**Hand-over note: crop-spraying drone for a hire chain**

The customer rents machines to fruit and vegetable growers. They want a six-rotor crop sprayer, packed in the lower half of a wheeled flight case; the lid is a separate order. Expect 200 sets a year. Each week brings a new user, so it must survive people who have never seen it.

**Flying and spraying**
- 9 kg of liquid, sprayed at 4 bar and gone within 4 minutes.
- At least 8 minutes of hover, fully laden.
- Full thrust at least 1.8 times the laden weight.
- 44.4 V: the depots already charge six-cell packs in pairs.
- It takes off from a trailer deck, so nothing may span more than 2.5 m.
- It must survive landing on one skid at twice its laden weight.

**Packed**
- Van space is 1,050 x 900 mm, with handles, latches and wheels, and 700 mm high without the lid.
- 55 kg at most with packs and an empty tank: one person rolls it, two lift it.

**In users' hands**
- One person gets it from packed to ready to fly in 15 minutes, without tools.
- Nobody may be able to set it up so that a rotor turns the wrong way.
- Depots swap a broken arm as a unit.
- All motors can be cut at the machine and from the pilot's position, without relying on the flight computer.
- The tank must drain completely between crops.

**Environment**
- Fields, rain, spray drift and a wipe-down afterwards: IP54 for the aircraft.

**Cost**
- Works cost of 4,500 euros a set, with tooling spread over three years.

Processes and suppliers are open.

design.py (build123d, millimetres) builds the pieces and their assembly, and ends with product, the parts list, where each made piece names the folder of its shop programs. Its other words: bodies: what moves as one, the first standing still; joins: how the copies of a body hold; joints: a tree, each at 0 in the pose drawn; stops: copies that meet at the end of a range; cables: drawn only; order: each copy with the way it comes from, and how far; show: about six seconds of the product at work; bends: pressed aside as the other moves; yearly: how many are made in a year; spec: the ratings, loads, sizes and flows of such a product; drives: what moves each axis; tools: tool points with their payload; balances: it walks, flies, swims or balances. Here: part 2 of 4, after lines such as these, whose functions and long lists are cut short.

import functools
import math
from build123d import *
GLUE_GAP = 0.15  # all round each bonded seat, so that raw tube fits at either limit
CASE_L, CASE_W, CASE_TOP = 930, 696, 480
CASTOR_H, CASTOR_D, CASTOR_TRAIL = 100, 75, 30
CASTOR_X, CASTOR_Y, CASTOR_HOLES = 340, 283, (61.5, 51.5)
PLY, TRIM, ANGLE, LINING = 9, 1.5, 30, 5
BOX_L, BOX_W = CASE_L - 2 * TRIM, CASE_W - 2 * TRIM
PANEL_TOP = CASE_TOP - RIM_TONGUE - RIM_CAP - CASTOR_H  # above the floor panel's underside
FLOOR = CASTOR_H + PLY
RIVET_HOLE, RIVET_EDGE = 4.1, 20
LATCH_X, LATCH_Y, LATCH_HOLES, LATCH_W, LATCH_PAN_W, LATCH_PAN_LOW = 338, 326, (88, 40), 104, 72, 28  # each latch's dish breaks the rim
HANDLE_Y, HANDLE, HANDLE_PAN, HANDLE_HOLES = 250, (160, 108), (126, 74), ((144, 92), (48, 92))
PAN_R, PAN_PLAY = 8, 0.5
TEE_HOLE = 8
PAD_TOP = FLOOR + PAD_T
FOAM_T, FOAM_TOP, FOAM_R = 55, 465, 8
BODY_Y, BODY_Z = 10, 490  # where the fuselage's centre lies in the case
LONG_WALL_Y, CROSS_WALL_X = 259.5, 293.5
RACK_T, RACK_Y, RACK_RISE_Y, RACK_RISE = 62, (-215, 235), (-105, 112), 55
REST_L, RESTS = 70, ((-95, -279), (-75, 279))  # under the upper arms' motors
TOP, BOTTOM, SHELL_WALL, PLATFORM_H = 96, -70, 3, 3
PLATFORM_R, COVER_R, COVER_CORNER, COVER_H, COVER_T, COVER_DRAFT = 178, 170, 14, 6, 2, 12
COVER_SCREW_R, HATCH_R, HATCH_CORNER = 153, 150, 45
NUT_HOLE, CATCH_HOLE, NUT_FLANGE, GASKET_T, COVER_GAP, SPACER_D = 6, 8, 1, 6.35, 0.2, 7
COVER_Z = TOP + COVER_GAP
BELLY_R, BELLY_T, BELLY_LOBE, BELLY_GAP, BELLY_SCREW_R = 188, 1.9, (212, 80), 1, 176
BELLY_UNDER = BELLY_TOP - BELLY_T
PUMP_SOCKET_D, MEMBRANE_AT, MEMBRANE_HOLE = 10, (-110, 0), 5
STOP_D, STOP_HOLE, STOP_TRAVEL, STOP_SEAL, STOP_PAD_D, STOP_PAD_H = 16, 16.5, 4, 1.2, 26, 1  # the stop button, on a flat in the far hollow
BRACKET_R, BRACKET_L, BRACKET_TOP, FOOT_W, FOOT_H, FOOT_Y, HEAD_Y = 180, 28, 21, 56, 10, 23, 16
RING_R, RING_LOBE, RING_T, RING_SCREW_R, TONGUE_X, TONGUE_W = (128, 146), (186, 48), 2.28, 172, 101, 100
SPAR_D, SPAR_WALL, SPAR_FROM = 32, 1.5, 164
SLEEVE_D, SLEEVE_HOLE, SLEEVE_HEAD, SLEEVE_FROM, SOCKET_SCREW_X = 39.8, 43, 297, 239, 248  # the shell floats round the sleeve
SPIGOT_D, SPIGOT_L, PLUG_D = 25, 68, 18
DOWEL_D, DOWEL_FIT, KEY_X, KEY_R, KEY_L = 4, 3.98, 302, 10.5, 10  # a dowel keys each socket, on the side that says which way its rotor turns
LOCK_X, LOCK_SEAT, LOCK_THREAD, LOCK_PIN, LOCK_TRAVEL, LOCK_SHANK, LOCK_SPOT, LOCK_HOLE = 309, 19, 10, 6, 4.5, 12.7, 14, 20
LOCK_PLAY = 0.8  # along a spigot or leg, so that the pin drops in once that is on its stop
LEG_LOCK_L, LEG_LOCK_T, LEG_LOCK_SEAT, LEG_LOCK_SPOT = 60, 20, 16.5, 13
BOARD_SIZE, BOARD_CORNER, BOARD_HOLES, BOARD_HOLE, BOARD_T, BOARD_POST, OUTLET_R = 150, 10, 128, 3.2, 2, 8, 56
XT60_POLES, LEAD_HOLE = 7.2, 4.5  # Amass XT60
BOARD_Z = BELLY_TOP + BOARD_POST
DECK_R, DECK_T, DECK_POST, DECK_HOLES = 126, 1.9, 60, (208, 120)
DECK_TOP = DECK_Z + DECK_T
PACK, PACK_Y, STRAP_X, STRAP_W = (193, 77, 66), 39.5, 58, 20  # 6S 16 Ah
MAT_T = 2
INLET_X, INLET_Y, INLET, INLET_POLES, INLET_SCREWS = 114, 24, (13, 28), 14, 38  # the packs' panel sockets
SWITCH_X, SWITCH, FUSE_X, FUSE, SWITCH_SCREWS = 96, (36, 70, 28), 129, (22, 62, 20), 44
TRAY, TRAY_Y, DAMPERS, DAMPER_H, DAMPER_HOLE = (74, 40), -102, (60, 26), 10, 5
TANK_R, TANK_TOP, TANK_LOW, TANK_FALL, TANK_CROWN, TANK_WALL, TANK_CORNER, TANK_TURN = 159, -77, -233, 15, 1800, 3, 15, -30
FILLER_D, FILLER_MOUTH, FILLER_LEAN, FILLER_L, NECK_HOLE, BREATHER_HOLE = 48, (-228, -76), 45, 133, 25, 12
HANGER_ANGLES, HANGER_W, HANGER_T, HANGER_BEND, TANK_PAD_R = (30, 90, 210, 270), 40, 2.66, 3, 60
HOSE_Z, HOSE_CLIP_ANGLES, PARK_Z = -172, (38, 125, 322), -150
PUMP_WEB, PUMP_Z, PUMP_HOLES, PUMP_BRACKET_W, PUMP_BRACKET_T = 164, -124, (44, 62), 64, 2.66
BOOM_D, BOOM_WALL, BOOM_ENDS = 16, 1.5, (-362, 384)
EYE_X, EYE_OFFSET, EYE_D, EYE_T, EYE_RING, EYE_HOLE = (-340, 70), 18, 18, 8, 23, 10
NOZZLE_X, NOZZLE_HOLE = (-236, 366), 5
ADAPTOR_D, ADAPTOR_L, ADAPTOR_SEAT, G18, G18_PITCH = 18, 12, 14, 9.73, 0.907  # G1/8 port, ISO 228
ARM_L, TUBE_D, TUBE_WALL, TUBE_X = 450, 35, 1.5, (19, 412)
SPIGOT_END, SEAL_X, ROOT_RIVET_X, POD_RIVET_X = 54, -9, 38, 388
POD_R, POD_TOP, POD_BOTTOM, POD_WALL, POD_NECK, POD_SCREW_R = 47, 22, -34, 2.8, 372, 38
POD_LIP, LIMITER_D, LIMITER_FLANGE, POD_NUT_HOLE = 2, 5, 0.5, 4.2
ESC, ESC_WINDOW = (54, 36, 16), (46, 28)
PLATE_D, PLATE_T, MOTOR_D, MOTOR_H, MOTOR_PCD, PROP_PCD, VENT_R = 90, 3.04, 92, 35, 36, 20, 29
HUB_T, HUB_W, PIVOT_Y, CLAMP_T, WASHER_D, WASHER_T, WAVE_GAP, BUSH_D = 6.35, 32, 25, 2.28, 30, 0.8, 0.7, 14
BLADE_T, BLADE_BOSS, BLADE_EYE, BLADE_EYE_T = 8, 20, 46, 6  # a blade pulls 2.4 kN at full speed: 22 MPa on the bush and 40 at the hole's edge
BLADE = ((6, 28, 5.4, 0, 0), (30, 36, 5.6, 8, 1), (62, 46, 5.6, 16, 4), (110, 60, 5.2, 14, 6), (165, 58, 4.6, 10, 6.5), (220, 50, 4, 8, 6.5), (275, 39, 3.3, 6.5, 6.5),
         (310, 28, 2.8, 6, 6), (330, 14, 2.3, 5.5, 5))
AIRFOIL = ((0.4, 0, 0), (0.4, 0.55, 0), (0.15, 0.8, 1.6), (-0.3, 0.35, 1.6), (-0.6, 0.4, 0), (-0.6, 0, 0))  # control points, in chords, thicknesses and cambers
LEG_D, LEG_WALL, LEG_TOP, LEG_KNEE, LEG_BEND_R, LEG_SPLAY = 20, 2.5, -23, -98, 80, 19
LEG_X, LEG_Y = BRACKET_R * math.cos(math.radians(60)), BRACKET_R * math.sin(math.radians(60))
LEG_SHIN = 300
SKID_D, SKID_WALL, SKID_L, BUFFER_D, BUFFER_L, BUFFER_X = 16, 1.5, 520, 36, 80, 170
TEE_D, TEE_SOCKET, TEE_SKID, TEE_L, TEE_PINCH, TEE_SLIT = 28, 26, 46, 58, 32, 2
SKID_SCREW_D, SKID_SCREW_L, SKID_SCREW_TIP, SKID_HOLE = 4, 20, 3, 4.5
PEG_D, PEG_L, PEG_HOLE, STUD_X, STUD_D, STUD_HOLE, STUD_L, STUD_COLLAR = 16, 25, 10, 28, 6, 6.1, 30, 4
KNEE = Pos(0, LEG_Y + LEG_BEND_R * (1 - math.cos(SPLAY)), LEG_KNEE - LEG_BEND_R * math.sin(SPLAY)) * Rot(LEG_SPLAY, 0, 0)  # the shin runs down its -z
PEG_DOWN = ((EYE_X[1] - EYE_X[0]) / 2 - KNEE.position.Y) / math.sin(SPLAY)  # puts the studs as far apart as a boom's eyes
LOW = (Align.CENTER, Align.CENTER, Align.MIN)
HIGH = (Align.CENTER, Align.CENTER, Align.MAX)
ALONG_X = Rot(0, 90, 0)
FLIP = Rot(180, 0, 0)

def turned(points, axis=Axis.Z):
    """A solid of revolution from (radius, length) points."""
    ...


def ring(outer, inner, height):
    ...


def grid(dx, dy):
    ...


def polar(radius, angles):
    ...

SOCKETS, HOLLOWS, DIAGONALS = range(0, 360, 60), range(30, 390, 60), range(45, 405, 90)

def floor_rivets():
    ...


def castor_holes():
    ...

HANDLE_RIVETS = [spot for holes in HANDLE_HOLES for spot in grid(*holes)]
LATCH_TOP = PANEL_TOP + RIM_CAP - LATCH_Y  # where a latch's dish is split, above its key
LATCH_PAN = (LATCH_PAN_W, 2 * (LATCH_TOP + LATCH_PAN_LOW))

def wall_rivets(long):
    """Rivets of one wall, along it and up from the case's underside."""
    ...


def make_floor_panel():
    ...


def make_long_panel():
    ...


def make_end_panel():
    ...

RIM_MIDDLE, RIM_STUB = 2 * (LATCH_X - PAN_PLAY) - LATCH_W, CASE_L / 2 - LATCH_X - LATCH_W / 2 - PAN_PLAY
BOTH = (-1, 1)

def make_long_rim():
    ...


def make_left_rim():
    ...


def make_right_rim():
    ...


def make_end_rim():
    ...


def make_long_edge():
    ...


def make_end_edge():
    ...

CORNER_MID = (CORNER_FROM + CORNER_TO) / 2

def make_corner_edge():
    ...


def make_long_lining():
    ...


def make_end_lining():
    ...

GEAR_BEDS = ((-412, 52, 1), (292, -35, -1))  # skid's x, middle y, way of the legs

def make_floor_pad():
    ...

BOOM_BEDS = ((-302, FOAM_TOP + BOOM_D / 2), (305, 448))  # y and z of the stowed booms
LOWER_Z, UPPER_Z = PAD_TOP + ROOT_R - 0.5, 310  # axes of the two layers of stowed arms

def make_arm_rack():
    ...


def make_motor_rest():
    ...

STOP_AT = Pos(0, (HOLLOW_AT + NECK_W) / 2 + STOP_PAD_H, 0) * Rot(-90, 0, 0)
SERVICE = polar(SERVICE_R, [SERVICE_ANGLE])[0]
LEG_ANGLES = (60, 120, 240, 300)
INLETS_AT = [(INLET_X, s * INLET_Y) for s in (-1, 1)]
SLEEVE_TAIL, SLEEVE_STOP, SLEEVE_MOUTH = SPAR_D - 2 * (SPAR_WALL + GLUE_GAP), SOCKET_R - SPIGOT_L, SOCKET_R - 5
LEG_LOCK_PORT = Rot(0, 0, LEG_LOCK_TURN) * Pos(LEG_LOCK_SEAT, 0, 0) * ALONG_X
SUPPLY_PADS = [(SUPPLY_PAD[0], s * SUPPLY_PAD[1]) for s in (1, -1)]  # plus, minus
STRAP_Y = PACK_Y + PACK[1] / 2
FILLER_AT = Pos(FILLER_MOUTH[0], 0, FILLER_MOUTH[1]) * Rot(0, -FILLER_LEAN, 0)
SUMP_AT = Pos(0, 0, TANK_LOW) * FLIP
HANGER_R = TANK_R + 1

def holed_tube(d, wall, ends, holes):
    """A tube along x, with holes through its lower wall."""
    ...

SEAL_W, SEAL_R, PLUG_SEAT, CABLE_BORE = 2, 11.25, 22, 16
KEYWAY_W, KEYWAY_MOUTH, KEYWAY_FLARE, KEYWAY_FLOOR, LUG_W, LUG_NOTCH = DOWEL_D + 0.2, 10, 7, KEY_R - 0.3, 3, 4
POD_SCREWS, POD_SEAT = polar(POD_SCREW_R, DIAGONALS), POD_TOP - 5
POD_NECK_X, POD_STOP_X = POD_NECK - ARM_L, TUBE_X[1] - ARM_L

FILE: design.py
@functools.cache
def pod_outside():
    """A cup that is widest at the tube's axis, where its mould parts, with a lip that centres the motor's plate, the tube's neck and four screw wells."""
    with BuildPart() as pod:
        with BuildSketch(Plane.XZ) as side:
            Polygon((0, POD_BOTTOM), (POD_R - 1.2, POD_BOTTOM), (POD_R, 0), (POD_R - 0.4, POD_TOP + POD_LIP), (PLATE_D / 2 + 0.2, POD_TOP + POD_LIP), (PLATE_D / 2 + 0.2, POD_TOP), (0, POD_TOP), align=None)
            fillet(side.vertices().group_by(Axis.Y)[0].sort_by(Axis.X)[-1], 10)
        revolve(axis=Axis.Z)
        with Locations(Pos(POD_NECK_X, 0, 0) * ALONG_X * Rot(0, 0, 90)):
            Cylinder(TUBE_D / 2 + POD_WALL, -POD_NECK_X - 30, align=LOW)
        with Locations(*[(x, y, POD_BOTTOM) for x, y in POD_SCREWS]):
            Cone(4.9, 4, POD_SEAT - POD_BOTTOM, align=LOW, mode=Mode.SUBTRACT)
    return pod.part


@functools.cache
def pod_room():
    with BuildPart() as room:
        with BuildSketch(Plane.XZ) as side:
            Polygon((0, POD_BOTTOM + POD_WALL), (POD_R - POD_WALL - 1.1, POD_BOTTOM + POD_WALL), (POD_R - POD_WALL + 0.1, POD_TOP), (0, POD_TOP), align=None)
            fillet(side.vertices().group_by(Axis.Y)[0].sort_by(Axis.X)[-1], 10 - POD_WALL)
        revolve(axis=Axis.Z)
        with Locations(*[(x, y, POD_BOTTOM) for x, y in POD_SCREWS]):
            Cone(7.6, 6.6, POD_TOP - POD_BOTTOM, align=LOW, mode=Mode.SUBTRACT)
    return room.part


def pod_bore():
    with BuildPart() as bore:
        with Locations(Pos(POD_NECK_X, 0, 0) * ALONG_X * Rot(0, 0, 90)):
            Cylinder(TUBE_D / 2 + GLUE_GAP, POD_STOP_X - POD_NECK_X, align=LOW)
    return bore.part


def pod_openings():
    """The holes for the screws' metal sleeves, a drain, and the window that lets the controller's fins out."""
    with BuildPart() as holes:
        with Locations(*[(x, y, POD_SEAT) for x, y in POD_SCREWS]):
            Cylinder(LIMITER_D / 2, POD_TOP - POD_SEAT, align=LOW)
        with BuildSketch(Plane.XY.offset(POD_BOTTOM)):
            RectangleRounded(*ESC_WINDOW, 3)
            with Locations((0, ESC[1] / 2 + 9)):
                Circle(1.5)
        extrude(amount=POD_WALL)
    return holes.part


def moulded_pod():
    with BuildPart() as pod:
        add(pod_outside())
        for cut in (pod_room(), pod_bore(), pod_openings()):
            add(cut, mode=Mode.SUBTRACT)
    return pod.part


def make_motor_pod():
    with BuildPart() as pod:
        add(moulded_pod())
        with Locations((POD_RIVET_X - ARM_L, 0, 0)):
            Cylinder(RIVET_HOLE / 2, TUBE_D, align=HIGH, mode=Mode.SUBTRACT)
    return pod.part


def make_motor_plate():
    with BuildPart() as plate:
        with BuildSketch():
            Circle(PLATE_D / 2)
            Circle(9, mode=Mode.SUBTRACT)
            for spots, d in ((polar(MOTOR_PCD / 2, DIAGONALS), 4.5), (POD_SCREWS, POD_NUT_HOLE)):
                with Locations(*spots):
                    Circle(d / 2, mode=Mode.SUBTRACT)
            with PolarLocations(VENT_R, 4):  # air, and a way for the phase leads
                SlotOverall(26, 12, rotation=90, mode=Mode.SUBTRACT)
        extrude(amount=PLATE_T)
    return plate.part


PROP_SCREWS, PIVOTS = polar(PROP_PCD / 2, DIAGONALS), ((0, PIVOT_Y), (0, -PIVOT_Y))


def make_hub_plate():
    with BuildPart() as hub:
        with BuildSketch():
            SlotCenterToCenter(2 * PIVOT_Y, HUB_W, rotation=90)
            Circle(4, mode=Mode.SUBTRACT)
            with Locations(*PIVOTS):
                Circle(2.5, mode=Mode.SUBTRACT)
        extrude(amount=HUB_T)
        with Locations(*[(x, y, HUB_T) for x, y in PROP_SCREWS]):
            CounterSinkHole(1.7, 3.4, counter_sink_angle=90)
    return hub.part


def make_clamp_plate():
    with BuildPart() as plate:
        with BuildSketch():
            SlotCenterToCenter(2 * PIVOT_Y, WASHER_D, rotation=90)
            Circle(5, mode=Mode.SUBTRACT)
            with Locations(*PIVOTS):
                Circle(2.65, mode=Mode.SUBTRACT)
        extrude(amount=CLAMP_T)
    return plate.part


BUSH_L, BUSH_FIT, BUSH_BORE = BLADE_T + 2 * WASHER_T + WAVE_GAP, BUSH_D - 0.1, 5.1


def make_blade_bush():
    return ring(BUSH_FIT, BUSH_BORE, BUSH_L)


def blade_section(x, chord, thick, pitch, camber):
    """Back and face, which meet at the leading and the trailing edge."""
    rise, arch = chord * math.tan(math.radians(pitch)), chord * camber / 100
    return Face(Wire([Edge.make_bezier(*[(x, u * chord, side * v * thick + u * rise + w * arch) for u, v, w in AIRFOIL[::way]]) for side, way in ((1, 1), (-0.85, -1))]))


def aerofoil(hand):
    """Twisted along +x; hand 1 turns anticlockwise from above, -1 clockwise."""
    with BuildPart() as part:
        loft([blade_section(*station) for station in BLADE])
        if hand < 0:
            mirror(about=Plane.XZ, mode=Mode.REPLACE)
    return part.part


def blade_eye():
    """Thickest round the hole, where it is stressed most."""
    with BuildPart() as eye:
        Cylinder(BLADE_EYE / 2, BLADE_EYE_T, rotation=(0, 0, 180))
        Cylinder(BLADE_BOSS / 2, BLADE_T, rotation=(0, 0, 180))
    return eye.part


def blade(hand):
    """Weighed and paired to 0.1 g, and each rotor is balanced."""
    with BuildPart() as part:
        add(aerofoil(hand))
        add(blade_eye())
        Hole(BUSH_D / 2 + 0.05)
    return part.part


def make_left_blade():
    return blade(1)


def make_right_blade():
    return blade(-1)


# ================================================================ Landing frame
LEG_LOCK_Z = BELLY_UNDER - LEG_LOCK_T / 2
PEG_AT = Pos((KNEE * Pos(0, 0, -PEG_DOWN)).position)
LEG_HOLES = ((Pos(0, LEG_Y, LEG_LOCK_Z), LOCK_PIN + LOCK_PLAY), (PEG_AT, PEG_HOLE))


def make_leg():
    """Both of its cross holes run along the skid, where a landing bends it least."""
    with BuildPart() as leg:
        with BuildLine() as path:
            Line((0, LEG_Y, LEG_TOP), (0, LEG_Y, LEG_KNEE))
            TangentArc((0, LEG_Y, LEG_KNEE), KNEE.position, tangent=(0, 0, -1))
            Line(KNEE.position, (KNEE * Pos(0, 0, -LEG_SHIN)).position)
        with BuildSketch(Plane((0, LEG_Y, LEG_TOP))):
            Circle(LEG_D / 2)
            Circle(LEG_D / 2 - LEG_WALL, mode=Mode.SUBTRACT)
        sweep(path=path.wire())
        chamfer([face.outer_wire().edge() for face in leg.faces().filter_by(GeomType.PLANE)], 0.5)
        for place, d in LEG_HOLES:
            with Locations(place * ALONG_X):
                Cylinder(d / 2, 2 * LEG_D, mode=Mode.SUBTRACT)
    return leg.part


def make_skid():
    """Each tee's set screw passes through one wall and bears on the inside of the other."""
    return holed_tube(SKID_D, SKID_WALL, (-SKID_L / 2, SKID_L / 2), [(s * LEG_X, SKID_HOLE) for s in BOTH])


TEE_OUTSIDE = ((TEE_D / 2 - 0.5, 0), (TEE_D / 2, -0.5), (TEE_D / 2, 3 - TEE_L), (TEE_D / 2 - 3, -TEE_L))
TEE_BORE = ((LEG_D / 2 + 0.55, 0), (LEG_D / 2 + 0.05, -0.5), (LEG_D / 2 + 0.05, -TEE_SOCKET))
TEE_SPOT = 10
SKID_SCREW_AT = Pos(0, 0, -TEE_SKID) * Rot(-90, 0, 0)
SKID_SCREW_TOP = SKID_SCREW_L - math.sqrt((SKID_D / 2 - SKID_WALL) ** 2 - (SKID_SCREW_TIP / 2) ** 2)


def make_skid_tee():
    """Slit from its mouth down into the skid's bore, so that a screw pinches the leg; a set screw, tightened last, presses the skid into the far jaw."""
    with BuildPart() as tee:
        add(turned([*TEE_OUTSIDE, (0, -TEE_L), (0, -TEE_SOCKET), *TEE_BORE[::-1]]))
        with Locations(Pos(0, 0, -TEE_SKID) * ALONG_X):
            Cylinder(SKID_D / 2 + 0.05, 2 * TEE_D, mode=Mode.SUBTRACT)
        Box(2 * TEE_D, TEE_SLIT, TEE_SKID, align=HIGH, mode=Mode.SUBTRACT)
        with Locations(Pos(0, TEE_D / 2, -TEE_PINCH) * Rot(-90, 0, 0)):
            CounterBoreHole(2.25, 4, TEE_D / 2 - TEE_SPOT, TEE_D / 2)
            Hole(2, TEE_D + 1)
        with Locations(SKID_SCREW_AT):
            Cylinder(SKID_SCREW_D / 2, TEE_D, align=LOW, mode=Mode.SUBTRACT)
    return tee.part


PEG_FLAT, PEG_SPOT, PEG_THREAD = PEG_D / 2 - 2, 12, 11.8
PEG_STEM_R, PEG_STEM_L = PEG_HOLE / 2 - 0.1, LEG_D + 0.1
PEG_OUTSIDE = ((PEG_STEM_R - 0.3, -PEG_STEM_L), (PEG_STEM_R, 0.3 - PEG_STEM_L), (PEG_STEM_R, 0), (PEG_D / 2, 0), (PEG_D / 2, PEG_L - 0.5), (PEG_D / 2 - 0.5, PEG_L))


def make_boom_peg():
    """Its stem is bonded through both walls of a leg, and takes the screw's clamping force; a stud is bonded through its flat."""
    with BuildPart() as peg:
        add(turned([(0, -PEG_STEM_L), *PEG_OUTSIDE, (0, PEG_L)], Axis.X))
        with Locations(Pos(-PEG_STEM_L, 0, 0) * Rot(0, -90, 0)):
            Hole(2.5, PEG_THREAD)
            Hole(2.1, PEG_THREAD + 1.5)
        with Locations((STUD_X - LEG_D / 2, 0, PEG_D / 2)):
            CounterBoreHole(STUD_HOLE / 2, PEG_SPOT / 2, PEG_D / 2 - PEG_FLAT, PEG_D + 1)
    return peg.part


# ================================================================ Bought parts
def screw(kind, d, length):
    """ISO 4762 cap, ISO 7380 button or ISO 10642 countersunk screw, with its socket."""
    r, tip = d / 2, 0.12 * d
    if kind == "ISO4762":
        across, high, key = {3: 5.5, 4: 7, 5: 8.5}[d], d, max(d - 1, 2.5)
        head = [(r, 0), (across / 2, 0), (across / 2, 0.9 * d), (across / 2 - 0.1 * d, d), (0, d)]
    elif kind == "ISO7380":
        across, high, key = {3: 5.7, 4: 7.6, 5: 9.5, 6: 10.5}[d], 0.55 * d, {3: 2, 4: 2.5, 5: 3, 6: 4}[d]
        head = [(r, 0), (across / 2, 0), (across / 2, 0.15 * high), (0.45 * across, 0.42 * high), (0.33 * across, 0.8 * high), (0.22 * across, high), (0, high)]
    else:
        high, key = 0, 2
        head = [(r, -0.62 * d), (1.12 * d, 0), (0, 0)]
    with BuildPart() as part:
        add(turned([(0, -length), (r - tip, -length), (r, tip - length), *head]))
        with BuildSketch(Plane.XY.offset(high)):
            RegularPolygon(key / 2, 6, major_radius=False)
        extrude(amount=-0.35 * d, mode=Mode.SUBTRACT)
    return part.part


def make_skid_screw():
    """ISO 4026 set screw, with its socket."""
    r, tip = SKID_SCREW_D / 2, SKID_SCREW_TIP / 2
    with BuildPart() as part:
        add(turned([(0, -SKID_SCREW_L), (tip, -SKID_SCREW_L), (r, r - tip - SKID_SCREW_L), (r, 0), (0, 0)]))
        with BuildSketch():
            RegularPolygon(r / 2, 6, major_radius=False)
        extrude(amount=-2.5, mode=Mode.SUBTRACT)
    return part.part


def make_peg_screw():
    with BuildPart() as part:
        add(screw("ISO7380", 5, 10))
        add(ring(11.8, 5, 1))
    return part.part


def blind_rivet(grip):
    """A 4 mm dome-head rivet as set."""
    with BuildPart() as body:
        with BuildSketch(Plane.XZ):
            with BuildLine():
                Polyline((4.2, 0.59), (4.2, 0), (2, 0), (2, -grip))
                Spline((2, -grip), (2.9, -grip - 1.6), (2.16, -grip - 4), tangents=((1, 0), (-0.2, -1)))
                Polyline((2.16, -grip - 4), (1.225, -grip - 4), (1.225, 1.7))
                ThreePointArc((1.225, 1.7), (2.69, 1.39), (4.2, 0.59))
            make_face()
        revolve(axis=Axis.Z)
    return body.part


def rivet_nut(d):
    """Closed at its end, so that no water passes the thread; the bulb behind the wall is left out"""
    body, head, length = d / 2 + 0.95, d / 2 + 2.5, 2 * d + 8
    return turned([(d / 2, NUT_FLANGE), (head, NUT_FLANGE), (head, 0), (body, 0), (body, -length), (0, -length), (0, 1.5 - length), (d / 2, 1.5 - length)])


def standoff(d, length):
    flats = {3: 5.5, 4: 7}[d]
    with BuildPart() as post:
        Cylinder(0.59 * flats, length, align=LOW)
        chamfer(post.edges().filter_by(GeomType.CIRCLE), 0.08 * flats)
        with BuildSketch():
            RegularPolygon(flats / 2, 6, major_radius=False, rotation=30)
        extrude(amount=length, mode=Mode.INTERSECT)
        with Locations(FLIP, Pos(0, 0, length)):
            Cylinder(d / 2, min(length / 2, 10), align=HIGH, mode=Mode.SUBTRACT)
    return post.part


def block(size, radius):
    with BuildPart() as part:
        Box(*size, align=LOW)
        fillet(part.edges().filter_by(Axis.Z), radius)
    return part.part


def make_tee_nut():
    return turned([(3, 1.3), (9.5, 1.3), (9.5, 0), (TEE_HOLE / 2, 0), (TEE_HOLE / 2, -7.7), (3, -7.7)])


def make_castor_plate():
    with BuildPart() as plate:
        Box(77, 67, 2.5, align=HIGH)
        fillet(plate.edges().filter_by(Axis.Z), 6)
        with Locations(*grid(*CASTOR_HOLES)):
            Hole(3.3)
        add(turned([(0, -2.5), (18, -2.5), (23, -6.5), (5, -6.5), (5, -14.2), (7.4, -14.2), (6, -16.5), (0, -16.5)]))  # upper race and king pin
    return plate.part


CASTOR_AXLE = (-CASTOR_TRAIL, 0, CASTOR_D / 2 - CASTOR_H)


def make_castor_fork():
    with BuildPart() as fork:
        with BuildSketch(Plane.XZ) as cheek:
            Polygon((25, -11.5), (-52, -11.5), (-42, -72), (-20, -72), (25, -22), align=None)
            fillet(cheek.vertices().group_by(Axis.Y)[0], 8)
        extrude(amount=18.5, both=True)
        with Locations((0, 0, -14)):
            Box(140, 32, 80, align=HIGH, mode=Mode.SUBTRACT)
        add(turned([(0, -6.7), (23, -6.7), (25, -11.5), (0, -11.5)]))  # lower race
        Hole(5.1, 15)
        with Locations(Location(CASTOR_AXLE, (90, 0, 0))):
            Cylinder(4, 48)
        with BuildSketch(Plane.XY.offset(-22)):  # brake pedal, released
            with Locations((-77, 0)):
                RectangleRounded(62, 46, 12)
        extrude(amount=2.5)
        with BuildSketch(Plane.XY.offset(-19.5)):
            with Locations((-92, 0), (-78, 0)):
                SlotOverall(30, 5, rotation=90)
        extrude(amount=1.5)
    return fork.part


def make_castor_wheel():
    with BuildPart() as wheel:
        with Locations(Location(CASTOR_AXLE, (90, 0, 0))):
            Cylinder(CASTOR_D / 2, 25)
        fillet(wheel.edges().filter_by(GeomType.CIRCLE), 4)
        with Locations(Location(CASTOR_AXLE, (90, 0, 0))):
            Cylinder(9, 31.6)
            Cylinder(4.1, 40, mode=Mode.SUBTRACT)
    return wheel.part


def dish(flange, pan):
    """Pressed steel, let into a wall as deep as its plywood."""
    with BuildPart() as part:
        add(block((*flange, TRIM), 6))
        with Locations((0, 0, -PLY)):
            add(block((*pan, PLY), PAN_R))
        with Locations((0, 0, TRIM - PLY)):
            add(block((pan[0] - 2 * TRIM, pan[1] - 2 * TRIM, PLY), PAN_R - TRIM), mode=Mode.SUBTRACT)
    return part.part


LATCH_SLIDE_TOP, HANDLE_HINGE = 4, (0, 24, -3)


def make_latch():
    """Half dish, slide housing and hook of a butterfly latch, its key's pivot at the origin."""
    with BuildPart() as latch:
        with Locations((0, LATCH_TOP, 0)):
            add(dish((LATCH_W, LATCH_PAN[1] + 24), LATCH_PAN))
        split(bisect_by=Plane.XZ.offset(-LATCH_TOP))
        with Locations((0, 0, TRIM - PLY)):
            add(block((42, 48, LATCH_SLIDE_TOP + PLY - TRIM), 4))
        with BuildSketch(Plane.YZ):
            Polygon((22, 1), (72, 1), (72, -3), (74, -3), (74, 3), (22, 3), align=None)
        extrude(amount=17, both=True)
        with Locations(*[(x, y, TRIM) for x, y in grid(*LATCH_HOLES)]):
            Hole(RIVET_HOLE / 2)
        with Locations((0, 0, LATCH_SLIDE_TOP)):
            Hole(4.1, 6)
    return latch.part


def make_latch_key():
    with BuildPart() as key:
        add(turned([(0, -1.8), (4, -1.8), (4, LATCH_SLIDE_TOP + 0.1), (11, LATCH_SLIDE_TOP + 0.1), (11, 12), (8, 15), (0, 15)]))
        with BuildSketch(Plane.XZ) as wing:
            Polygon((-10, 13), (10, 13), (25, 44), (-25, 44), align=None)
            fillet(wing.vertices().group_by(Axis.Y)[-1], 8)
            with Locations((12, 36), (-12, 36), (0, 21)):
                Circle(3, mode=Mode.SUBTRACT)
        extrude(amount=1, both=True)
    return key.part


def make_handle_dish():
    with BuildPart() as part:
        add(dish(HANDLE, HANDLE_PAN))
        with Locations((*HANDLE_HINGE[:2], TRIM - PLY)):  # holds the bail and its spring
            add(block((70, 14, PLY), 2))
        with Locations(Pos(HANDLE_HINGE) * ALONG_X):
            Cylinder(3.1, 72, mode=Mode.SUBTRACT)
        with Locations(*[(x, y, TRIM) for x, y in HANDLE_RIVETS]):
            Hole(RIVET_HOLE / 2)
    return part.part


def make_handle_bail():
    with BuildPart() as bail:
        with BuildLine(Plane(HANDLE_HINGE)) as path:
            FilletPolyline((-52, 0), (52, 0), (52, -50), (-52, -50), radius=10, close=True)
        with BuildSketch(Plane.YZ):
            with Locations(HANDLE_HINGE[1:]):
                Circle(3)
        sweep(path=path.wire())
        with Locations(Pos(HANDLE_HINGE) * Pos(0, -50, 0) * ALONG_X):  # grip
            Cylinder(4.3, 80)
    return bail.part


CATCH_LEDGE, CATCH_BAR = (-2.8, -4.3), 1.8  # below the shell's top


def make_cover_catch():
    """Set like a rivet nut, and closed at its end; the stud's bar passes its slot and is turned under the ledge."""
    body = CATCH_HOLE / 2 - 0.05
    with BuildPart() as catch:
        add(turned([(2.1, NUT_FLANGE), (5.5, NUT_FLANGE), (5.5, 0), (body, 0), (body, -12), (0, -12), (0, -10.5), (2.6, -10.5), (2.6, CATCH_LEDGE[1]), (1, CATCH_LEDGE[1]),
                    (1, CATCH_LEDGE[0]), (2.1, CATCH_LEDGE[0])]))
        Box(CATCH_BAR + 0.3, 4.2, 6, align=HIGH, mode=Mode.SUBTRACT)
    return catch.part


def make_cover_stud():
    """Its spring cup, and the washer that keeps it in the cover, are left out"""
    neck, bar = (TOP + z - COVER_Z - COVER_H for z in CATCH_LEDGE)
    with BuildPart() as stud:
        add(screw("ISO7380", 4, 3 - bar))
        with Locations((0, 0, bar)):
            add(ring(6, CATCH_BAR - 0.1, neck - bar + 0.2), mode=Mode.SUBTRACT)
            with GridLocations(0, CATCH_BAR + 2, 1, 2):
                Box(6, 2, 4, align=HIGH, mode=Mode.SUBTRACT)
    return stud.part


LOCK_NOSE = LOCK_SEAT - SPIGOT_D / 2 - 0.3


def make_plunger_body():
    with BuildPart() as body:
        add(turned([(0, -LOCK_NOSE), (LOCK_THREAD / 2, -LOCK_NOSE), (LOCK_THREAD / 2, 0), (LOCK_SHANK / 2, 0), (LOCK_SHANK / 2, 16), (0, 16)]))
        with BuildSketch(Plane.XY.offset(16)):
            RegularPolygon(7, 6, major_radius=False)
        extrude(amount=4)
        Hole(LOCK_PIN / 2 + 0.03)
    return body.part


def make_plunger_pin():
    tip, r = -LOCK_NOSE - LOCK_TRAVEL + 0.2, LOCK_PIN / 2 - 0.02
    return turned([(0, tip), (r - 0.6, tip), (r, tip + 0.6), (r, 20), (6, 20), (6, 26), (9, 29), (9, 33), (7, 34), (0, 34)])


def make_lock_grommet():
    """Its groove is wide enough for the neck's curved wall."""
    bore, waist, groove = LOCK_SHANK / 2 - 0.2, LOCK_HOLE / 2 + 0.2, 2 * SHELL_WALL
    return turned([(bore, 1.5), (12.5, 1.5), (12.5, 0), (waist, 0), (waist, -groove), (waist + 0.8, -groove), (waist - 0.5, -groove - 2), (bore, -groove - 2)])


def dowel(length):
    """ISO 2338."""
    r = DOWEL_D / 2
    return turned([(0, 0), (r - 0.4, 0), (r, 0.4), (r, length - 0.4), (r - 0.4, length), (0, length)])


CONTACTS = ((-1.6, 3.4, 1.75), (-1.6, -3.4, 1.75), (3.2, 2, 0.75), (3.2, -2, 0.75))  # two power pins and the signal pair; +x is down
CONTACT_L, PLUG_R = 9, PLUG_D / 2 - 0.05


def connector_nose(play=0):
    """A D, which goes together one way only."""
    with BuildSketch() as nose:
        Circle(7.4 + play)
        split(bisect_by=Plane.YZ.offset(5.6 + play), keep=Keep.BOTTOM)
    return nose.sketch


def make_arm_socket():
    """A screw's tip holds and clocks it. Its nose finds the plug's recess 3 mm before the pins meet their flared holes."""
    with BuildPart() as socket:
        Cylinder(PLUG_R, 17, align=HIGH)
        extrude(connector_nose(), amount=CONTACT_L)
        chamfer(socket.edges().group_by(Axis.Z)[-1], 0.6)
        for x, y, r in CONTACTS:
            with Locations((x, y, CONTACT_L)):
                CounterSinkHole(r + 0.2, r + 0.7, CONTACT_L)
        with Locations(Pos(PLUG_R, 0, SOCKET_SCREW_X - SLEEVE_STOP) * ALONG_X):
            Hole(2.1, 3.5)
    return socket.part


def make_arm_plug():
    with BuildPart() as plug:
        with Locations((0, 0, 0.3)):
            Cylinder(PLUG_R, PLUG_SEAT - 0.3, align=LOW)
            Box(PLUG_R + 2, LUG_W, LUG_NOTCH - 0.3, align=(Align.MIN, Align.CENTER, Align.MIN))
        extrude(connector_nose(0.2), amount=CONTACT_L + 0.5, mode=Mode.SUBTRACT)
        for x, y, r in CONTACTS:
            with Locations((x, y, 3)):
                Cylinder(r, CONTACT_L, align=LOW)
    return plug.part


def make_limiter():
    """Takes a pod screw's clamping force past the nylon. Its knurl is drawn plain"""
    r, length = LIMITER_D / 2 + 0.04, POD_TOP - POD_SEAT
    return turned([(1.65, -LIMITER_FLANGE), (3.5, -LIMITER_FLANGE), (3.5, 0), (r, 0), (r, length - 0.3), (r - 0.3, length), (1.65, length)])


def clinch_nut(d):
    shank, body, high = {3: (4.2, 6.3, 1.5), 4: (5.4, 7.9, 2)}[d]
    return turned([(d / 2, -0.9), (shank / 2, -0.9), (shank / 2, 0), (body / 2, 0), (body / 2, high), (d / 2, high)])


def make_seal():
    with BuildPart() as seal:
        Torus(SEAL_R + 0.75, 0.75)
    return seal.part


def keyed(size):
    """The body of a power plug, with two corners cut as its key."""
    with BuildPart() as part:
        Box(*size, align=LOW)
        chamfer(part.edges().filter_by(Axis.Z).group_by(Axis.Y)[-1], size[0] / 3)
    return part.part


XT60, PIN_D, PIN_L = (8, 15.6, 15), 4, 7
INLET_DOWN, INLET_UP, INLET_FLANGE, PLUG_H, BOOT_Z, BOOT_L = 10, 10, 5, 30, 9, 10


def poles(pitch, z):
    return Locations((0, pitch / 2, z), (0, -pitch / 2, z))


def make_outlet():
    with BuildPart() as outlet:
        add(keyed(XT60))
        with poles(XT60_POLES, XT60[2]):
            Hole(PIN_D / 2, PIN_L + 1)
        with poles(XT60_POLES, 0):
            Cylinder(LEAD_HOLE / 2 - 0.15, BOARD_T + 1, align=HIGH)
    return outlet.part


def make_outlet_plug():
    with BuildPart() as plug:
        add(keyed((*XT60[:2], 14)))
        with Locations(Pos(0, 0, BOOT_Z) * ALONG_X):
            Cylinder(4.2, BOOT_L, align=LOW)
        with poles(XT60_POLES, 0):
            Cylinder(PIN_D / 2, PIN_L, align=HIGH)
    return plug.part


def make_inlet():
    with BuildPart() as inlet:
        with Locations((0, 0, -INLET_DOWN)):
            add(keyed((*INLET, INLET_DOWN + INLET_UP)))
        with Locations((0, 0, -INLET_FLANGE)):
            add(block((INLET[0] + 4, INLET_SCREWS + 8, INLET_FLANGE), 2))
        with poles(INLET_SCREWS, 0):
            Hole(1.5)
        with poles(INLET_POLES, INLET_UP):
            Hole(PIN_D, 2 * PIN_L + 1)
    return inlet.part


def make_pack_plug():
    with BuildPart() as plug:
        add(keyed((*INLET, PLUG_H)))
        with Locations(*[(0, 0, PLUG_H - z) for z in (3, 8, 13)]):  # ribs for the fingers
            add(block((INLET[0] + 2, INLET[1] + 2, 2), 2))
        with poles(INLET_POLES, 0):
            Cylinder(PIN_D, 2 * PIN_L, align=HIGH)
    return plug.part


TERMINAL_H, LUG_T, LUG_L, LUG_R = 9, 1.2, 20, 3.5


def bolted_block(size):
    """The main switch or the fuse's holder, with two tapped holes in its base."""
    with BuildPart() as unit:
        add(block(size, 4))
        with poles(SWITCH_SCREWS, 0):
            Cylinder(2, 8, align=LOW, mode=Mode.SUBTRACT)
    return unit.part


def make_terminal():
    return turned([(0, -BOARD_T - 1), (LEAD_HOLE / 2 - 0.15, -BOARD_T - 1), (LEAD_HOLE / 2 - 0.15, 0), (6, 0), (6, TERMINAL_H), (2.5, TERMINAL_H), (2.5, 1), (0, 1)])


def make_lug():
    with BuildPart() as lug:
        with BuildSketch():
            Circle(5.5)
            Rectangle(12, 2 * LUG_R, align=(Align.MIN, Align.CENTER))
            Circle(2.65, mode=Mode.SUBTRACT)
        extrude(amount=LUG_T)
        with Locations(Pos(LUG_L, 0, LUG_R + 0.3) * ALONG_X):
            Cylinder(LUG_R, 11, align=HIGH)
            Hole(LUG_R - 1, 9)
    return lug.part


def make_battery():
    with BuildPart() as pack:
        Box(*PACK, align=LOW)
        fillet(pack.edges().filter_by(Axis.X), 4)
    return pack.part


def make_strap():
    with BuildPart() as strap:
        with BuildSketch(Plane.YZ):
            with Locations((0, (PACK[2] + MAT_T - DECK_T) / 2)):
                RectangleRounded(2 * STRAP_Y + 3, PACK[2] + MAT_T + DECK_T + 3, 2.5)
                RectangleRounded(2 * STRAP_Y, PACK[2] + MAT_T + DECK_T, 1, mode=Mode.SUBTRACT)
        extrude(amount=STRAP_W / 2, both=True)
    return strap.part


def make_damper():
    half = [(3.8, -DECK_T - 1.5), (3.8, -DECK_T), (DAMPER_HOLE / 2, -DECK_T), (DAMPER_HOLE / 2, 0), (4, 0), (5.5, 3.5)]
    return turned([(0, half[0][1]), *half, *[(r, DAMPER_H - z) for r, z in reversed(half)], (0, DAMPER_H - half[0][1])])


FC, RECEIVER = (48, 38, 16), (18, 44, 12)
FC_Z = DECK_TOP + DAMPER_H + DECK_T


def make_flight_controller():
    with BuildPart() as unit:
        add(block(FC, 3))
        with Locations(*[(s * FC[0] / 2, y, FC[2] / 2) for s in (-1, 1) for y in (-11, 0, 11)]):  # sockets
            Box(4, 9, 5, mode=Mode.SUBTRACT)
    return unit.part


def make_gnss():
    return turned([(0, -6), (2, -6), (2, 0), (6, 0), (22, 4), (22, 13), (16, 17), (0, 18)])


def make_lamp():
    return turned([(0, -6), (2, -6), (2, 0), (8, 0), (8, 26), (5, 32), (0, 33)])


STOP_TAIL = 30


def make_stop_body():
    return turned([(0, -STOP_TAIL), (STOP_D / 2, -STOP_TAIL), (STOP_D / 2, 0), (10, 0), (10, 5), (6.7, 5), (6.7, -5), (0, -5)])


def make_stop_head():
    return turned([(0, -0.8), (6.5, -0.8), (6.5, 5.2 + STOP_TRAVEL), (15, 5.2 + STOP_TRAVEL), (15, 14), (12, 17.5), (6, 19), (0, 19)])


def panel_nut(d):
    with BuildPart() as nut:
        with BuildSketch():
            RegularPolygon(d / 2 + 1, 6, major_radius=False)
            Circle(d / 2, mode=Mode.SUBTRACT)
        extrude(amount=2.5)
    return nut.part


SOCKET_TAIL, SOCKET_FLANGE, SOCKET_NOSE, PUMP_PLUG_END = 12, 3, 11, 46


def make_pump_socket():
    return turned([(0, -SOCKET_TAIL), (PUMP_SOCKET_D / 2, -SOCKET_TAIL), (PUMP_SOCKET_D / 2, 0), (6.5, 0), (6.5, SOCKET_FLANGE), (4, SOCKET_FLANGE), (4, SOCKET_NOSE), (0, SOCKET_NOSE)])


def make_pump_plug():
    return turned([(4, SOCKET_FLANGE), (6.25, SOCKET_FLANGE), (6.25, 30), (3.5, PUMP_PLUG_END), (0, PUMP_PLUG_END), (0, SOCKET_NOSE + 0.5), (4, SOCKET_NOSE + 0.5)])


def make_spar_grommet():
    seat = SPAR_D / 2 - SPAR_WALL
    return turned([(8.5, -2), (SPAR_D / 2 - 0.3, -2), (SPAR_D / 2 - 0.3, 0), (seat + 0.3, 0), (seat + 0.3, 5), (seat - 0.5, 7), (7.5, 7), (7.5, -1)])


CAP_THREAD, CAP_SEAT = 32, 17


def make_filler_neck():
    """Spin-welded by its pilot and by the whole of its flange."""
    pilot, bore = NECK_HOLE / 2, NECK_HOLE / 2 - 2
    return turned([(bore, -TANK_WALL), (pilot, -TANK_WALL), (pilot, 0), (18, 0), (18, 3), (CAP_THREAD / 2, 3), (CAP_THREAD / 2, CAP_SEAT), (bore, CAP_SEAT)])


def make_tank_cap():
    with BuildPart() as cap:
        add(turned([(0, 0), (CAP_THREAD / 2, 0), (CAP_THREAD / 2, -12), (CAP_THREAD / 2 + 3, -12), (CAP_THREAD / 2 + 3, 1), (CAP_THREAD / 2 + 1, 3), (0, 3)]))
        with PolarLocations(CAP_THREAD / 2 + 3, 12):
            with Locations((0, 0, -5)):
                Box(2, 3, 10)
    return cap.part


BARB_Z, BARB_END = 9, 36


def make_outlet_cap():
    """Unscrewed, it drains the tank."""
    with BuildPart() as cap:
        add(make_tank_cap())
        Cylinder(7, BARB_Z + 6, align=LOW)
        with Locations(Pos(0, 0, BARB_Z) * ALONG_X):
            Cylinder(HOSE_D / 2, BARB_END, align=LOW)
            Cylinder(HOSE_BORE / 2, BARB_END, align=LOW, mode=Mode.SUBTRACT)
        Cylinder(4, BARB_Z + 3.5, align=LOW, mode=Mode.SUBTRACT)
    return cap.part


def make_breather():
    """Rubber, 0.4 a side larger than its hole, with a lip behind the wall."""
    waist = BREATHER_HOLE / 2 + 0.4
    return turned([(2, 2), (9, 2), (9, 0), (waist, 0), (waist, -TANK_WALL), (waist + 0.8, -TANK_WALL), (waist - 1, -TANK_WALL - 2.5), (waist - 1.2, -14), (2, -14)])


PUMP_R, PUMP_PORTS, PORT_Z, PORT_END, HOSE_D, HOSE_BORE = 23, (-46, -28), 31, 37, 8, 5

def make_pump():
    """On its foot, z out from the bracket, y along its motor; the two ports point along +x, which is down."""
    with BuildPart() as pump:
        add(block((PUMP_HOLES[1] + 12, PUMP_HOLES[0] + 14, 3), 5))
        with Locations(*[(z, y, 3) for y, z in grid(*PUMP_HOLES)]):
            Hole(2.25)
        with Locations(Pos(0, -16, PUMP_R + 2) * Rot(-90, 0, 0)):
            Cylinder(PUMP_R - 0.5, 66, align=LOW)
        with Locations((0, -37, 2)):
            add(block((2 * PUMP_R + 2, 42, 2 * PUMP_R + 2), 6))
        for y in PUMP_PORTS:
            with Locations(Pos(0, y, PORT_Z) * ALONG_X):
                Cylinder(HOSE_D / 2, PORT_END, align=LOW)
                Cylinder(HOSE_BORE / 2, PORT_END, align=LOW, mode=Mode.SUBTRACT)
    return pump.part


FORK_L, FORK_PITCH = 32, 13


def make_hose_fork():
    """Pushed on the pump's outlet; one branch for each boom."""
    with BuildPart() as fork:
        Cylinder(7, 16, align=LOW)
        with BuildSketch(Plane.XY.offset(14)):
            SlotCenterToCenter(FORK_PITCH, 13)
        extrude(amount=FORK_L - 14)
        Cylinder(HOSE_D / 2, 12, align=LOW, mode=Mode.SUBTRACT)
        with Locations((FORK_PITCH / 2, 0, FORK_L), (-FORK_PITCH / 2, 0, FORK_L)):
            Hole(HOSE_D / 2, 12)
        with BuildSketch(Plane.XY.offset(15.5)):
            SlotCenterToCenter(FORK_PITCH, HOSE_BORE)
        extrude(amount=5, mode=Mode.SUBTRACT)
        Cylinder(HOSE_BORE / 2, 16, align=LOW, mode=Mode.SUBTRACT)
    return fork.part


SUCTION_D, HOSE_GRIP, CLIP_W, PORT_X = 11, 12, 5, PUMP_WEB + PUMP_BRACKET_T + PORT_Z
OUTLET_CAP = SUMP_AT * Pos(0, 0, CAP_SEAT)
HOSE_ENDS = (OUTLET_CAP * Pos(BARB_END - HOSE_GRIP, 0, BARB_Z) * ALONG_X,  # z runs into the hose
             Pos(PORT_X, PUMP_PORTS[0], PUMP_Z - PORT_END + HOSE_GRIP) * FLIP)
SUCTION_WAY = ((85, -8, -237), (130, -28, -211), (168, -44, -202))  # along the cone, over the boom


def make_suction_hose():
    (a0, a1), (b0, b1) = ([(end * Pos(0, 0, z)).position for z in (0, HOSE_GRIP + 3)] for end in HOSE_ENDS)
    with BuildPart() as hose:
        with BuildLine() as path:
            Line(a0, a1)
            Spline(a1, *SUCTION_WAY, b1, tangents=((a1 - a0).normalized(), (b0 - b1).normalized()))
            Line(b1, b0)
        with BuildSketch(Plane(HOSE_ENDS[0])):
            Circle(SUCTION_D / 2)
            Circle(HOSE_D / 2 - 0.5, mode=Mode.SUBTRACT)
        sweep(path=path.wire())
    return hose.part


PARK_MOUTH, STEM_IN, ELBOW_Z, ELBOW_PORT, GUIDE_AXIS = 12, 10, 19, 22, 7


def weld_foot():
    """As spin-welded on the tank's side; x points down, z out from the tank."""
    with BuildPart() as foot:
        Cylinder(8, 4)
        with Locations(Pos(0, 0, -TANK_R) * ALONG_X):
            Cylinder(TANK_R, 20, mode=Mode.SUBTRACT)
    return foot.part


def make_hose_park():
    """A blind socket, which stops a hose from dripping in the case."""
    with BuildPart() as park:
        add(weld_foot())
        Cylinder(6.5, PARK_MOUTH, align=LOW)
        with Locations((0, 0, PARK_MOUTH)):
            Hole(HOSE_D / 2 + 0.05, STEM_IN)
    return park.part


def make_hose_guide():
    with BuildPart() as guide:
        add(weld_foot())
        Box(12, 8, GUIDE_AXIS + 3, align=LOW)
        with Locations(Pos(0, 0, GUIDE_AXIS) * Rot(90, 0, 0)):
            Cylinder(HOSE_D / 2 + 0.1, 10, mode=Mode.SUBTRACT)
    return guide.part


def make_hose_elbow():
    """Ends a pressure hose; its stem, from the origin up, plugs into a boom's fitting."""
    with BuildPart() as elbow:
        Cylinder(HOSE_D / 2, ELBOW_Z, align=LOW)
        with Locations(Pos(-7, 0, ELBOW_Z) * ALONG_X):
            Cylinder(7, ELBOW_PORT + 7, align=LOW)
        with Locations(Pos(ELBOW_PORT, 0, ELBOW_Z) * ALONG_X):
            CounterBoreHole(HOSE_BORE / 2 + 0.5, HOSE_D / 2, HOSE_GRIP, ELBOW_PORT + 4)
        Cylinder(HOSE_BORE / 2, ELBOW_Z, align=LOW, mode=Mode.SUBTRACT)
    return elbow.part


def make_hose_clip():
    with BuildPart() as clip:
        add(ring(SUCTION_D + 0.8, SUCTION_D - 0.4, CLIP_W))
        with Locations((SUCTION_D / 2, 0, 0)):
            Box(3, 4, CLIP_W, align=(Align.MIN, Align.CENTER, Align.MIN))
    return clip.part


FITTING_L = 22.5


def make_push_fitting():
    with BuildPart() as fitting:
        add(turned([(0, -6), (G18 / 2, -6), (G18 / 2, 0), (6.9, 0), (6.9, 18.5), (0, 18.5)]))
        with BuildSketch():
            RegularPolygon(7, 6, major_radius=False)
        extrude(amount=5)
        Hole(3)
        with Locations((0, 0, 18.5)):
            Hole(4.6, 6)
    return fitting.part


def make_push_collar():
    return turned([(4.05, 13), (4.55, 13), (4.55, 19.3), (8, 19.3), (8, FITTING_L), (4.05, FITTING_L)])


def make_port_plug():
    with BuildPart() as plug:
        add(turned([(0, -8), (G18 / 2, -8), (G18 / 2, 0), (7, 0), (7, 3), (0, 3)]))
        with BuildSketch(Plane.XY.offset(3)):
            RegularPolygon(2.5, 6, major_radius=False)
        extrude(amount=-5, mode=Mode.SUBTRACT)
    return plug.part


def make_nozzle_body():
    """Clamps round the boom; the diaphragm of its drip stop sits in the side cap."""
    with BuildPart() as body:
        with Locations(ALONG_X):
            Cylinder(BOOM_D / 2 + 3, 22)
        Cylinder(8, 46, align=HIGH)
        Cylinder(7, 16, align=LOW)
        with Locations(Pos(0, 0, -26) * ALONG_X):
            Cylinder(7, 22, align=LOW)
            with Locations((0, 0, 18)):
                Cylinder(10, 14, align=LOW)
        with Locations(ALONG_X):
            Cylinder(BOOM_D / 2, 30, mode=Mode.SUBTRACT)
        Cylinder(NOZZLE_HOLE / 2, 47, align=HIGH, mode=Mode.SUBTRACT)
        with Locations((0, 0, 16)):
            Hole(3.5, 3)
    return body.part


def make_nozzle_cap():
    with BuildPart() as cap:
        add(turned([(8, -39), (12, -39), (12, -53), (6, -55), (4, -60), (0.8, -60), (2.5, -46), (8, -46)]))
        with Locations((13, 0, -46), (-13, 0, -46)):
            Box(8, 3, 12)
    return cap.part


STUD_HOLE_Z, CLIP_WIRE, CLIP_TIP = STUD_L - 3.2, 1.6, 14


def make_stud():
    """Clevis pin ISO 2341 B, head down."""
    with BuildPart() as stud:
        add(turned([(0, -2), (5, -2), (5, 0), (STUD_D / 2, 0), (STUD_D / 2, STUD_L - 1), (STUD_D / 2 - 1, STUD_L), (0, STUD_L)]))
        with Locations(Pos(0, 0, STUD_HOLE_Z) * Rot(90, 0, 0)):
            Cylinder(CLIP_WIRE / 2 + 0.1, 2 * STUD_D, mode=Mode.SUBTRACT)
    return stud.part


def make_boom_bush():
    """Its rubber takes up the scatter between two bent legs, and their spread in a landing."""
    bore, top = STUD_D / 2 - 0.1, STUD_COLLAR + EYE_T - 0.5
    return turned([(bore, 0), (PEG_SPOT / 2 - 0.1, 0), (PEG_SPOT / 2 - 0.1, STUD_COLLAR), (EYE_HOLE / 2 + 0.1, STUD_COLLAR), (EYE_HOLE / 2 + 0.1, top - 2), (bore + 0.6, top), (bore, top)])


def make_boom_clip():
    """Its straight leg lies along x in the stud's hole, and its wave springs round the stud."""
    grip, loop, bend, y = (STUD_D + CLIP_WIRE) / 2 + 0.05, 2.4 * CLIP_WIRE, 2 * CLIP_WIRE, 3.2 * CLIP_WIRE
    x = math.sqrt((grip + bend) ** 2 - y ** 2)
    back = -x - math.sqrt((bend + loop) ** 2 - (y - loop) ** 2)
    f, g = loop / (loop + bend), grip / (grip + bend)
    with BuildPart() as clip:
        with BuildLine() as wire:
            arc = Line((CLIP_TIP, 0), (back, 0))
            for end in ((back - f * (x + back), loop + f * (y - loop)), (-g * x, g * y), (g * x, g * y), (x + 0.77 * bend, y - 0.64 * bend)):
                arc = TangentArc(arc @ 1, end, tangent=arc % 1)
        with BuildSketch(Plane.YZ.offset(CLIP_TIP)):
            Circle(CLIP_WIRE / 2)
        sweep(path=wire.line)
    return clip.part


def make_tube_plug():
    bore = SKID_D - 2 * SKID_WALL
    with BuildPart() as plug:
        Cylinder(SKID_D / 2, 3, align=LOW)
        fillet(plug.edges().sort_by(Axis.Z)[-1], 1.2)
        Cylinder(bore / 2 - 1.2, 11, align=HIGH)
        with Locations(*[(0, 0, -2.4 * k) for k in range(1, 5)]):  # ribs
            Cylinder(bore / 2 + 0.3, 0.9, align=LOW)
        Cylinder(bore / 2 - 2.4, 11, align=HIGH, mode=Mode.SUBTRACT)
    return plug.part


def make_esc():
    with BuildPart() as esc:
        add(block(ESC, 4))
        with GridLocations(1, 4.6, 1, 6):
            Box(ESC_WINDOW[0] - 6, 1.6, POD_WALL - 0.6, align=HIGH)
    return esc.part


def make_motor_base():
    """The foot with its tapped holes, and the tube that holds both ball bearings."""
    with BuildPart() as base:
        add(turned([(9, 0), (32, 0), (34, 2), (MOTOR_D / 2 - 1, 2), (MOTOR_D / 2 - 1, 5), (24, 5), (24, 8), (15, 8), (15, 28), (11, 28), (11, 22), (9, 22), (9, 8), (11, 8), (11, 2), (9, 2)]))
        with Locations(*polar(MOTOR_PCD / 2, DIAGONALS)):
            Cylinder(2, 7, align=LOW, mode=Mode.SUBTRACT)
        with BuildSketch():
            with PolarLocations(32, 4):
                SlotOverall(26, 12, rotation=90)
        extrude(amount=5, mode=Mode.SUBTRACT)
    return base.part


def make_motor_windings():
    with BuildPart() as stator:
        with BuildSketch(Plane.XY.offset(9)):
            Circle(25)
            with PolarLocations(32.6, 18):
                Rectangle(17, 7.4)
            Circle(15, mode=Mode.SUBTRACT)
        extrude(amount=18)
    return stator.part


def make_motor_bearing():
    return ring(22, 10, 6)


def make_motor_bell():
    """The vented bell with its ring of magnets, shaft and propeller seat."""
    r = MOTOR_D / 2
    with BuildPart() as bell:
        add(turned([(0, 2), (5, 2), (5, 29), (16, 29), (r - 4.2, 28), (r - 4.2, 7), (r, 7), (r, 29), (r - 4, 32), (17, 33), (16, MOTOR_H), (3.95, MOTOR_H), (3.95, MOTOR_H + 4), (0, MOTOR_H + 4)]))
        with BuildSketch(Plane.XY.offset(26)):
            with PolarLocations(0, 8):
                Polygon((20, -4), (39, -11), (39, 11), (20, 4), align=None)
        extrude(amount=10, mode=Mode.SUBTRACT)
        with Locations(*[(x, y, MOTOR_H) for x, y in PROP_SCREWS]):
            Hole(1.5, 6)
    return bell.part


# ================================================================ Where everything lies
HERE = Pos()
SIDES = [Rot(0, 0, 90 * k) * Pos(0, -(BOX_L if k % 2 else BOX_W) / 2, CASTOR_H) * Rot(90, 0, 0) for k in range(4)]  # front, right, back, left; z points out
EDGES = [Rot(0, 0, 90 * k) * Pos(0, -(CASE_L if k % 2 else CASE_W) / 2, 0) for k in range(4)]
CORNERS = [Pos(x, y, CASTOR_H + CORNER_MID) * Rot(0, 0, a) * Rot(0, -90, 0) for (x, y), a in zip(grid(CASE_L, CASE_W), (270, 180, 0, 90))]
CASTORS = [Pos(x, y, CASTOR_H) for x, y in grid(2 * CASTOR_X, 2 * CASTOR_Y)]
FORKS = [at * Rot(0, 0, a) for at, a in zip(CASTORS, (90, 90, 270, 90))]
LATCHES = [SIDES[k] * Pos(s * LATCH_X, LATCH_Y, 0) for k in (0, 2) for s in (-1, 1)]
HANDLES = [at * Pos(0, HANDLE_Y, 0) for at in SIDES[1::2]]
RIM_SEATS = [at * Pos(0, -0.05, CASTOR_H + PANEL_TOP) for at in EDGES]
WALL_RIVETS = [[SIDES[k] * Pos(x, y, TRIM) for x, y in wall_rivets(k % 2 == 0)] for k in range(4)]
FLOOR_RIVETS = [Pos(x, y, CASTOR_H - TRIM) * FLIP for x, y in floor_rivets()]
ACROSS = Rot(0, 0, 90) * Rot(90, 0, 0)

BODY = Pos(0, BODY_Y, BODY_Z)
RAYS = [BODY * Rot(0, 0, a) for a in SOCKETS]
LEG_LOCKS = [BODY * Rot(0, 0, a) * Pos(BRACKET_R, 0, LEG_LOCK_Z) * turn for a, turn in zip(LEG_ANGLES, (HERE, FLIP) * 2)]
LOCKS = [at * Pos(LOCK_X, 0, -LOCK_SEAT) * FLIP for at in RAYS] + [at * LEG_LOCK_PORT for at in LEG_LOCKS]
TANK = BODY * Rot(0, 0, TANK_TURN)
HANGERS = [BODY * Rot(0, 0, a) * Pos(HANGER_R, 0, BELLY_UNDER) for a in HANGER_ANGLES]
PUMP = BODY * Pos(PUMP_WEB + PUMP_BRACKET_T, 0, PUMP_Z) * ALONG_X
PUMP_SPOTS = [(z, y) for y, z in grid(*PUMP_HOLES)]
OUTLETS = [at * Pos(OUTLET_R, 0, BOARD_Z + BOARD_T) for at in RAYS]
INLETS = [BODY * Pos(x, y, BRACKET_TOP) for x, y in INLETS_AT]
HOSE_FORK = PUMP * Pos(PORT_END - 12, PUMP_PORTS[1], PORT_Z) * ALONG_X
PUMP_SOCKET, STOP = BODY * Pos(*SERVICE, BELLY_UNDER) * FLIP, BODY * STOP_AT * Pos(0, 0, STOP_SEAL)
TERMINALS = [BODY * Pos(x, y, BOARD_Z + BOARD_T) for x, y in SUPPLY_PADS]
RING_TOP = BRACKET_TOP + RING_T
NECKS = [TANK * FILLER_AT, BODY * SUMP_AT]
PARKS, GUIDES = ([BODY * Rot(0, 0, a) * Pos(TANK_R, 0, z) * ALONG_X for a in angles] for angles, z in (((270, 90), PARK_Z), (HOSE_CLIP_ANGLES, HOSE_Z)))
ELBOWS = [at * Pos(0, 0, PARK_MOUTH - STEM_IN) * Rot(0, 0, 90) for at in PARKS]

# Each stowed arm: its root's x, y, z and its heading. Arm 1 goes into the socket at 0 degrees, arm 2 at 60, and so on.
STOWED = ((370, 176, UPPER_Z, 169), (-305, 83, LOWER_Z, 0), (-325, -63, LOWER_Z, 0), (-372, 188, LOWER_Z, 0), (-365, -122, LOWER_Z, -12), (354, -148, UPPER_Z, 194.5))
ARMS = [Pos(x, y, z) * Rot(0, 0, heading) for x, y, z, heading in STOWED]
MOTORS = [at * Pos(ARM_L, 0, 0) for at in ARMS]
SPIN = (-1, 1, -1, 1, -1, 1)  # rotors 1, 3 and 5 turn clockwise
BLADE_PIVOTS = [at * Pos(*p) for at in MOTORS for p in PIVOTS]

SKID_AT = KNEE * Pos(0, 0, TEE_SOCKET - TEE_SKID - LEG_SHIN)
GEARS = [Pos(x, y, FLOOR + BUFFER_D / 2) * Rot(0, 0, 90 * way) * Rot(90, 0, 0) * SKID_AT.inverse() for x, y, way in GEAR_BEDS]
LEGS = [at * Pos(s * LEG_X, 0, 0) for at in GEARS for s in (1, -1)]
TEES = [at * KNEE * Pos(0, 0, TEE_SOCKET - LEG_SHIN) for at in LEGS]
PEGS = [at * PEG_AT * Rot(0, 0, a) * Pos(LEG_D / 2, 0, 0) for at, a in zip(LEGS, (0, 180) * 2)]
STUDS = [at * Pos(STUD_X - LEG_D / 2, 0, -PEG_D / 2) for at in PEGS]
CLIPS = [at * Pos(0, 0, STUD_HOLE_Z) * Rot(0, 0, 90) for at in STUDS]
BOOMS = [Pos(0, y, z) for y, z in BOOM_BEDS]
BOOM_INLETS = [at * Pos(BOOM_ENDS[0], 0, 0) * Rot(0, -90, 0) for at in BOOMS]
BOOM_TAILS = [at * Pos(BOOM_ENDS[1], 0, 0) * ALONG_X for at in BOOMS]
NOZZLES = [at * Pos(x, 0, 0) for at in BOOMS for x in NOZZLE_X]


def spots(at, points, z, turn=HERE):
    return [at * Pos(*tuple(p)[:2], z) * turn for p in points]


def each(places, piece):
    return [at * piece for at in places]


def under_feet(side, *angles):
    """The screw on one side of these brackets' feet, with what lies under its head."""
    return [BODY * Rot(0, 0, a) * Pos(BRACKET_R, side * FOOT_Y, BELLY_UNDER - (LEG_LOCK_T if a in LEG_ANGLES else PUMP_BRACKET_T * (a == 0))) * FLIP for a in angles]


BELLY_SCREWS = [BODY * Rot(0, 0, a) * Pos(BELLY_SCREW_R, 0, BELLY_UNDER - HANGER_T * (a in HANGER_ANGLES)) * FLIP for a in HOLLOWS]
BOARD_SPOTS, DECK_SPOTS = grid(BOARD_HOLES, BOARD_HOLES), grid(*DECK_HOLES)
COVER_SPOTS = polar(COVER_SCREW_R, SOCKETS)

if __name__ == "__main__":
    assembly = Compound(children=[
        Pos(0, 0, CASTOR_H) * make_floor_panel(),  # Floor panel-1
        *each(SIDES[::2], make_long_panel()),  # Long panel
        *each(SIDES[1::2], make_end_panel()),  # End panel
        *each([at * Pos(0, 0, CASTOR_H - TRIM) for at in EDGES[::2]], make_long_edge()),  # Long edge
        *each([at * Pos(0, 0, CASTOR_H - TRIM) for at in EDGES[1::2]], make_end_edge()),  # End edge
        *each(CORNERS, make_corner_edge()),  # Corner edge
        *each(RIM_SEATS[::2], make_long_rim()),  # Long rim
        *each([at * Pos((RIM_STUB - CASE_L) / 2, 0, 0) for at in RIM_SEATS[::2]], make_left_rim()),  # Left rim
        *each([at * Pos((CASE_L - RIM_STUB) / 2, 0, 0) for at in RIM_SEATS[::2]], make_right_rim()),  # Right rim
        *each(RIM_SEATS[1::2], make_end_rim()),  # End rim
        *each(sum(WALL_RIVETS, []) + FLOOR_RIVETS, blind_rivet(PLY + TRIM)),  # Case rivet
        *each(LATCHES, make_latch()),  # Latch
        *each(LATCHES, make_latch_key()),  # Latch key
        *each(HANDLES, make_handle_dish()),  # Handle dish
        *each(HANDLES, make_handle_bail()),  # Handle bail
        *each(spots(HERE, castor_holes(), FLOOR), make_tee_nut()),  # Tee nut
        *each(CASTORS, make_castor_plate()),  # Castor plate
        *each(FORKS, make_castor_fork()),  # Castor fork
        *each(FORKS, make_castor_wheel()),  # Castor wheel
        *each(spots(HERE, castor_holes(), CASTOR_H - 2.5, FLIP), screw("ISO7380", 6, 12)),  # Castor screw
        *each([at * Pos(0, 0, -PLY) for at in SIDES[::2]], make_long_lining()),  # Long lining
        *each([at * Pos(0, 0, -PLY) for at in SIDES[1::2]], make_end_lining()),  # End lining
        Pos(0, 0, FLOOR) * make_floor_pad(),  # Floor pad-1
        *each([Pos(CROSS_WALL_X + FOAM_T / 2 + 2 + k * RACK_T, 0, PAD_TOP) * ACROSS for k in range(2)], make_arm_rack()),  # Arm rack
        *each(spots(HERE, RESTS, PAD_TOP, Rot(90, 0, 0)), make_motor_rest()),  # Motor rest
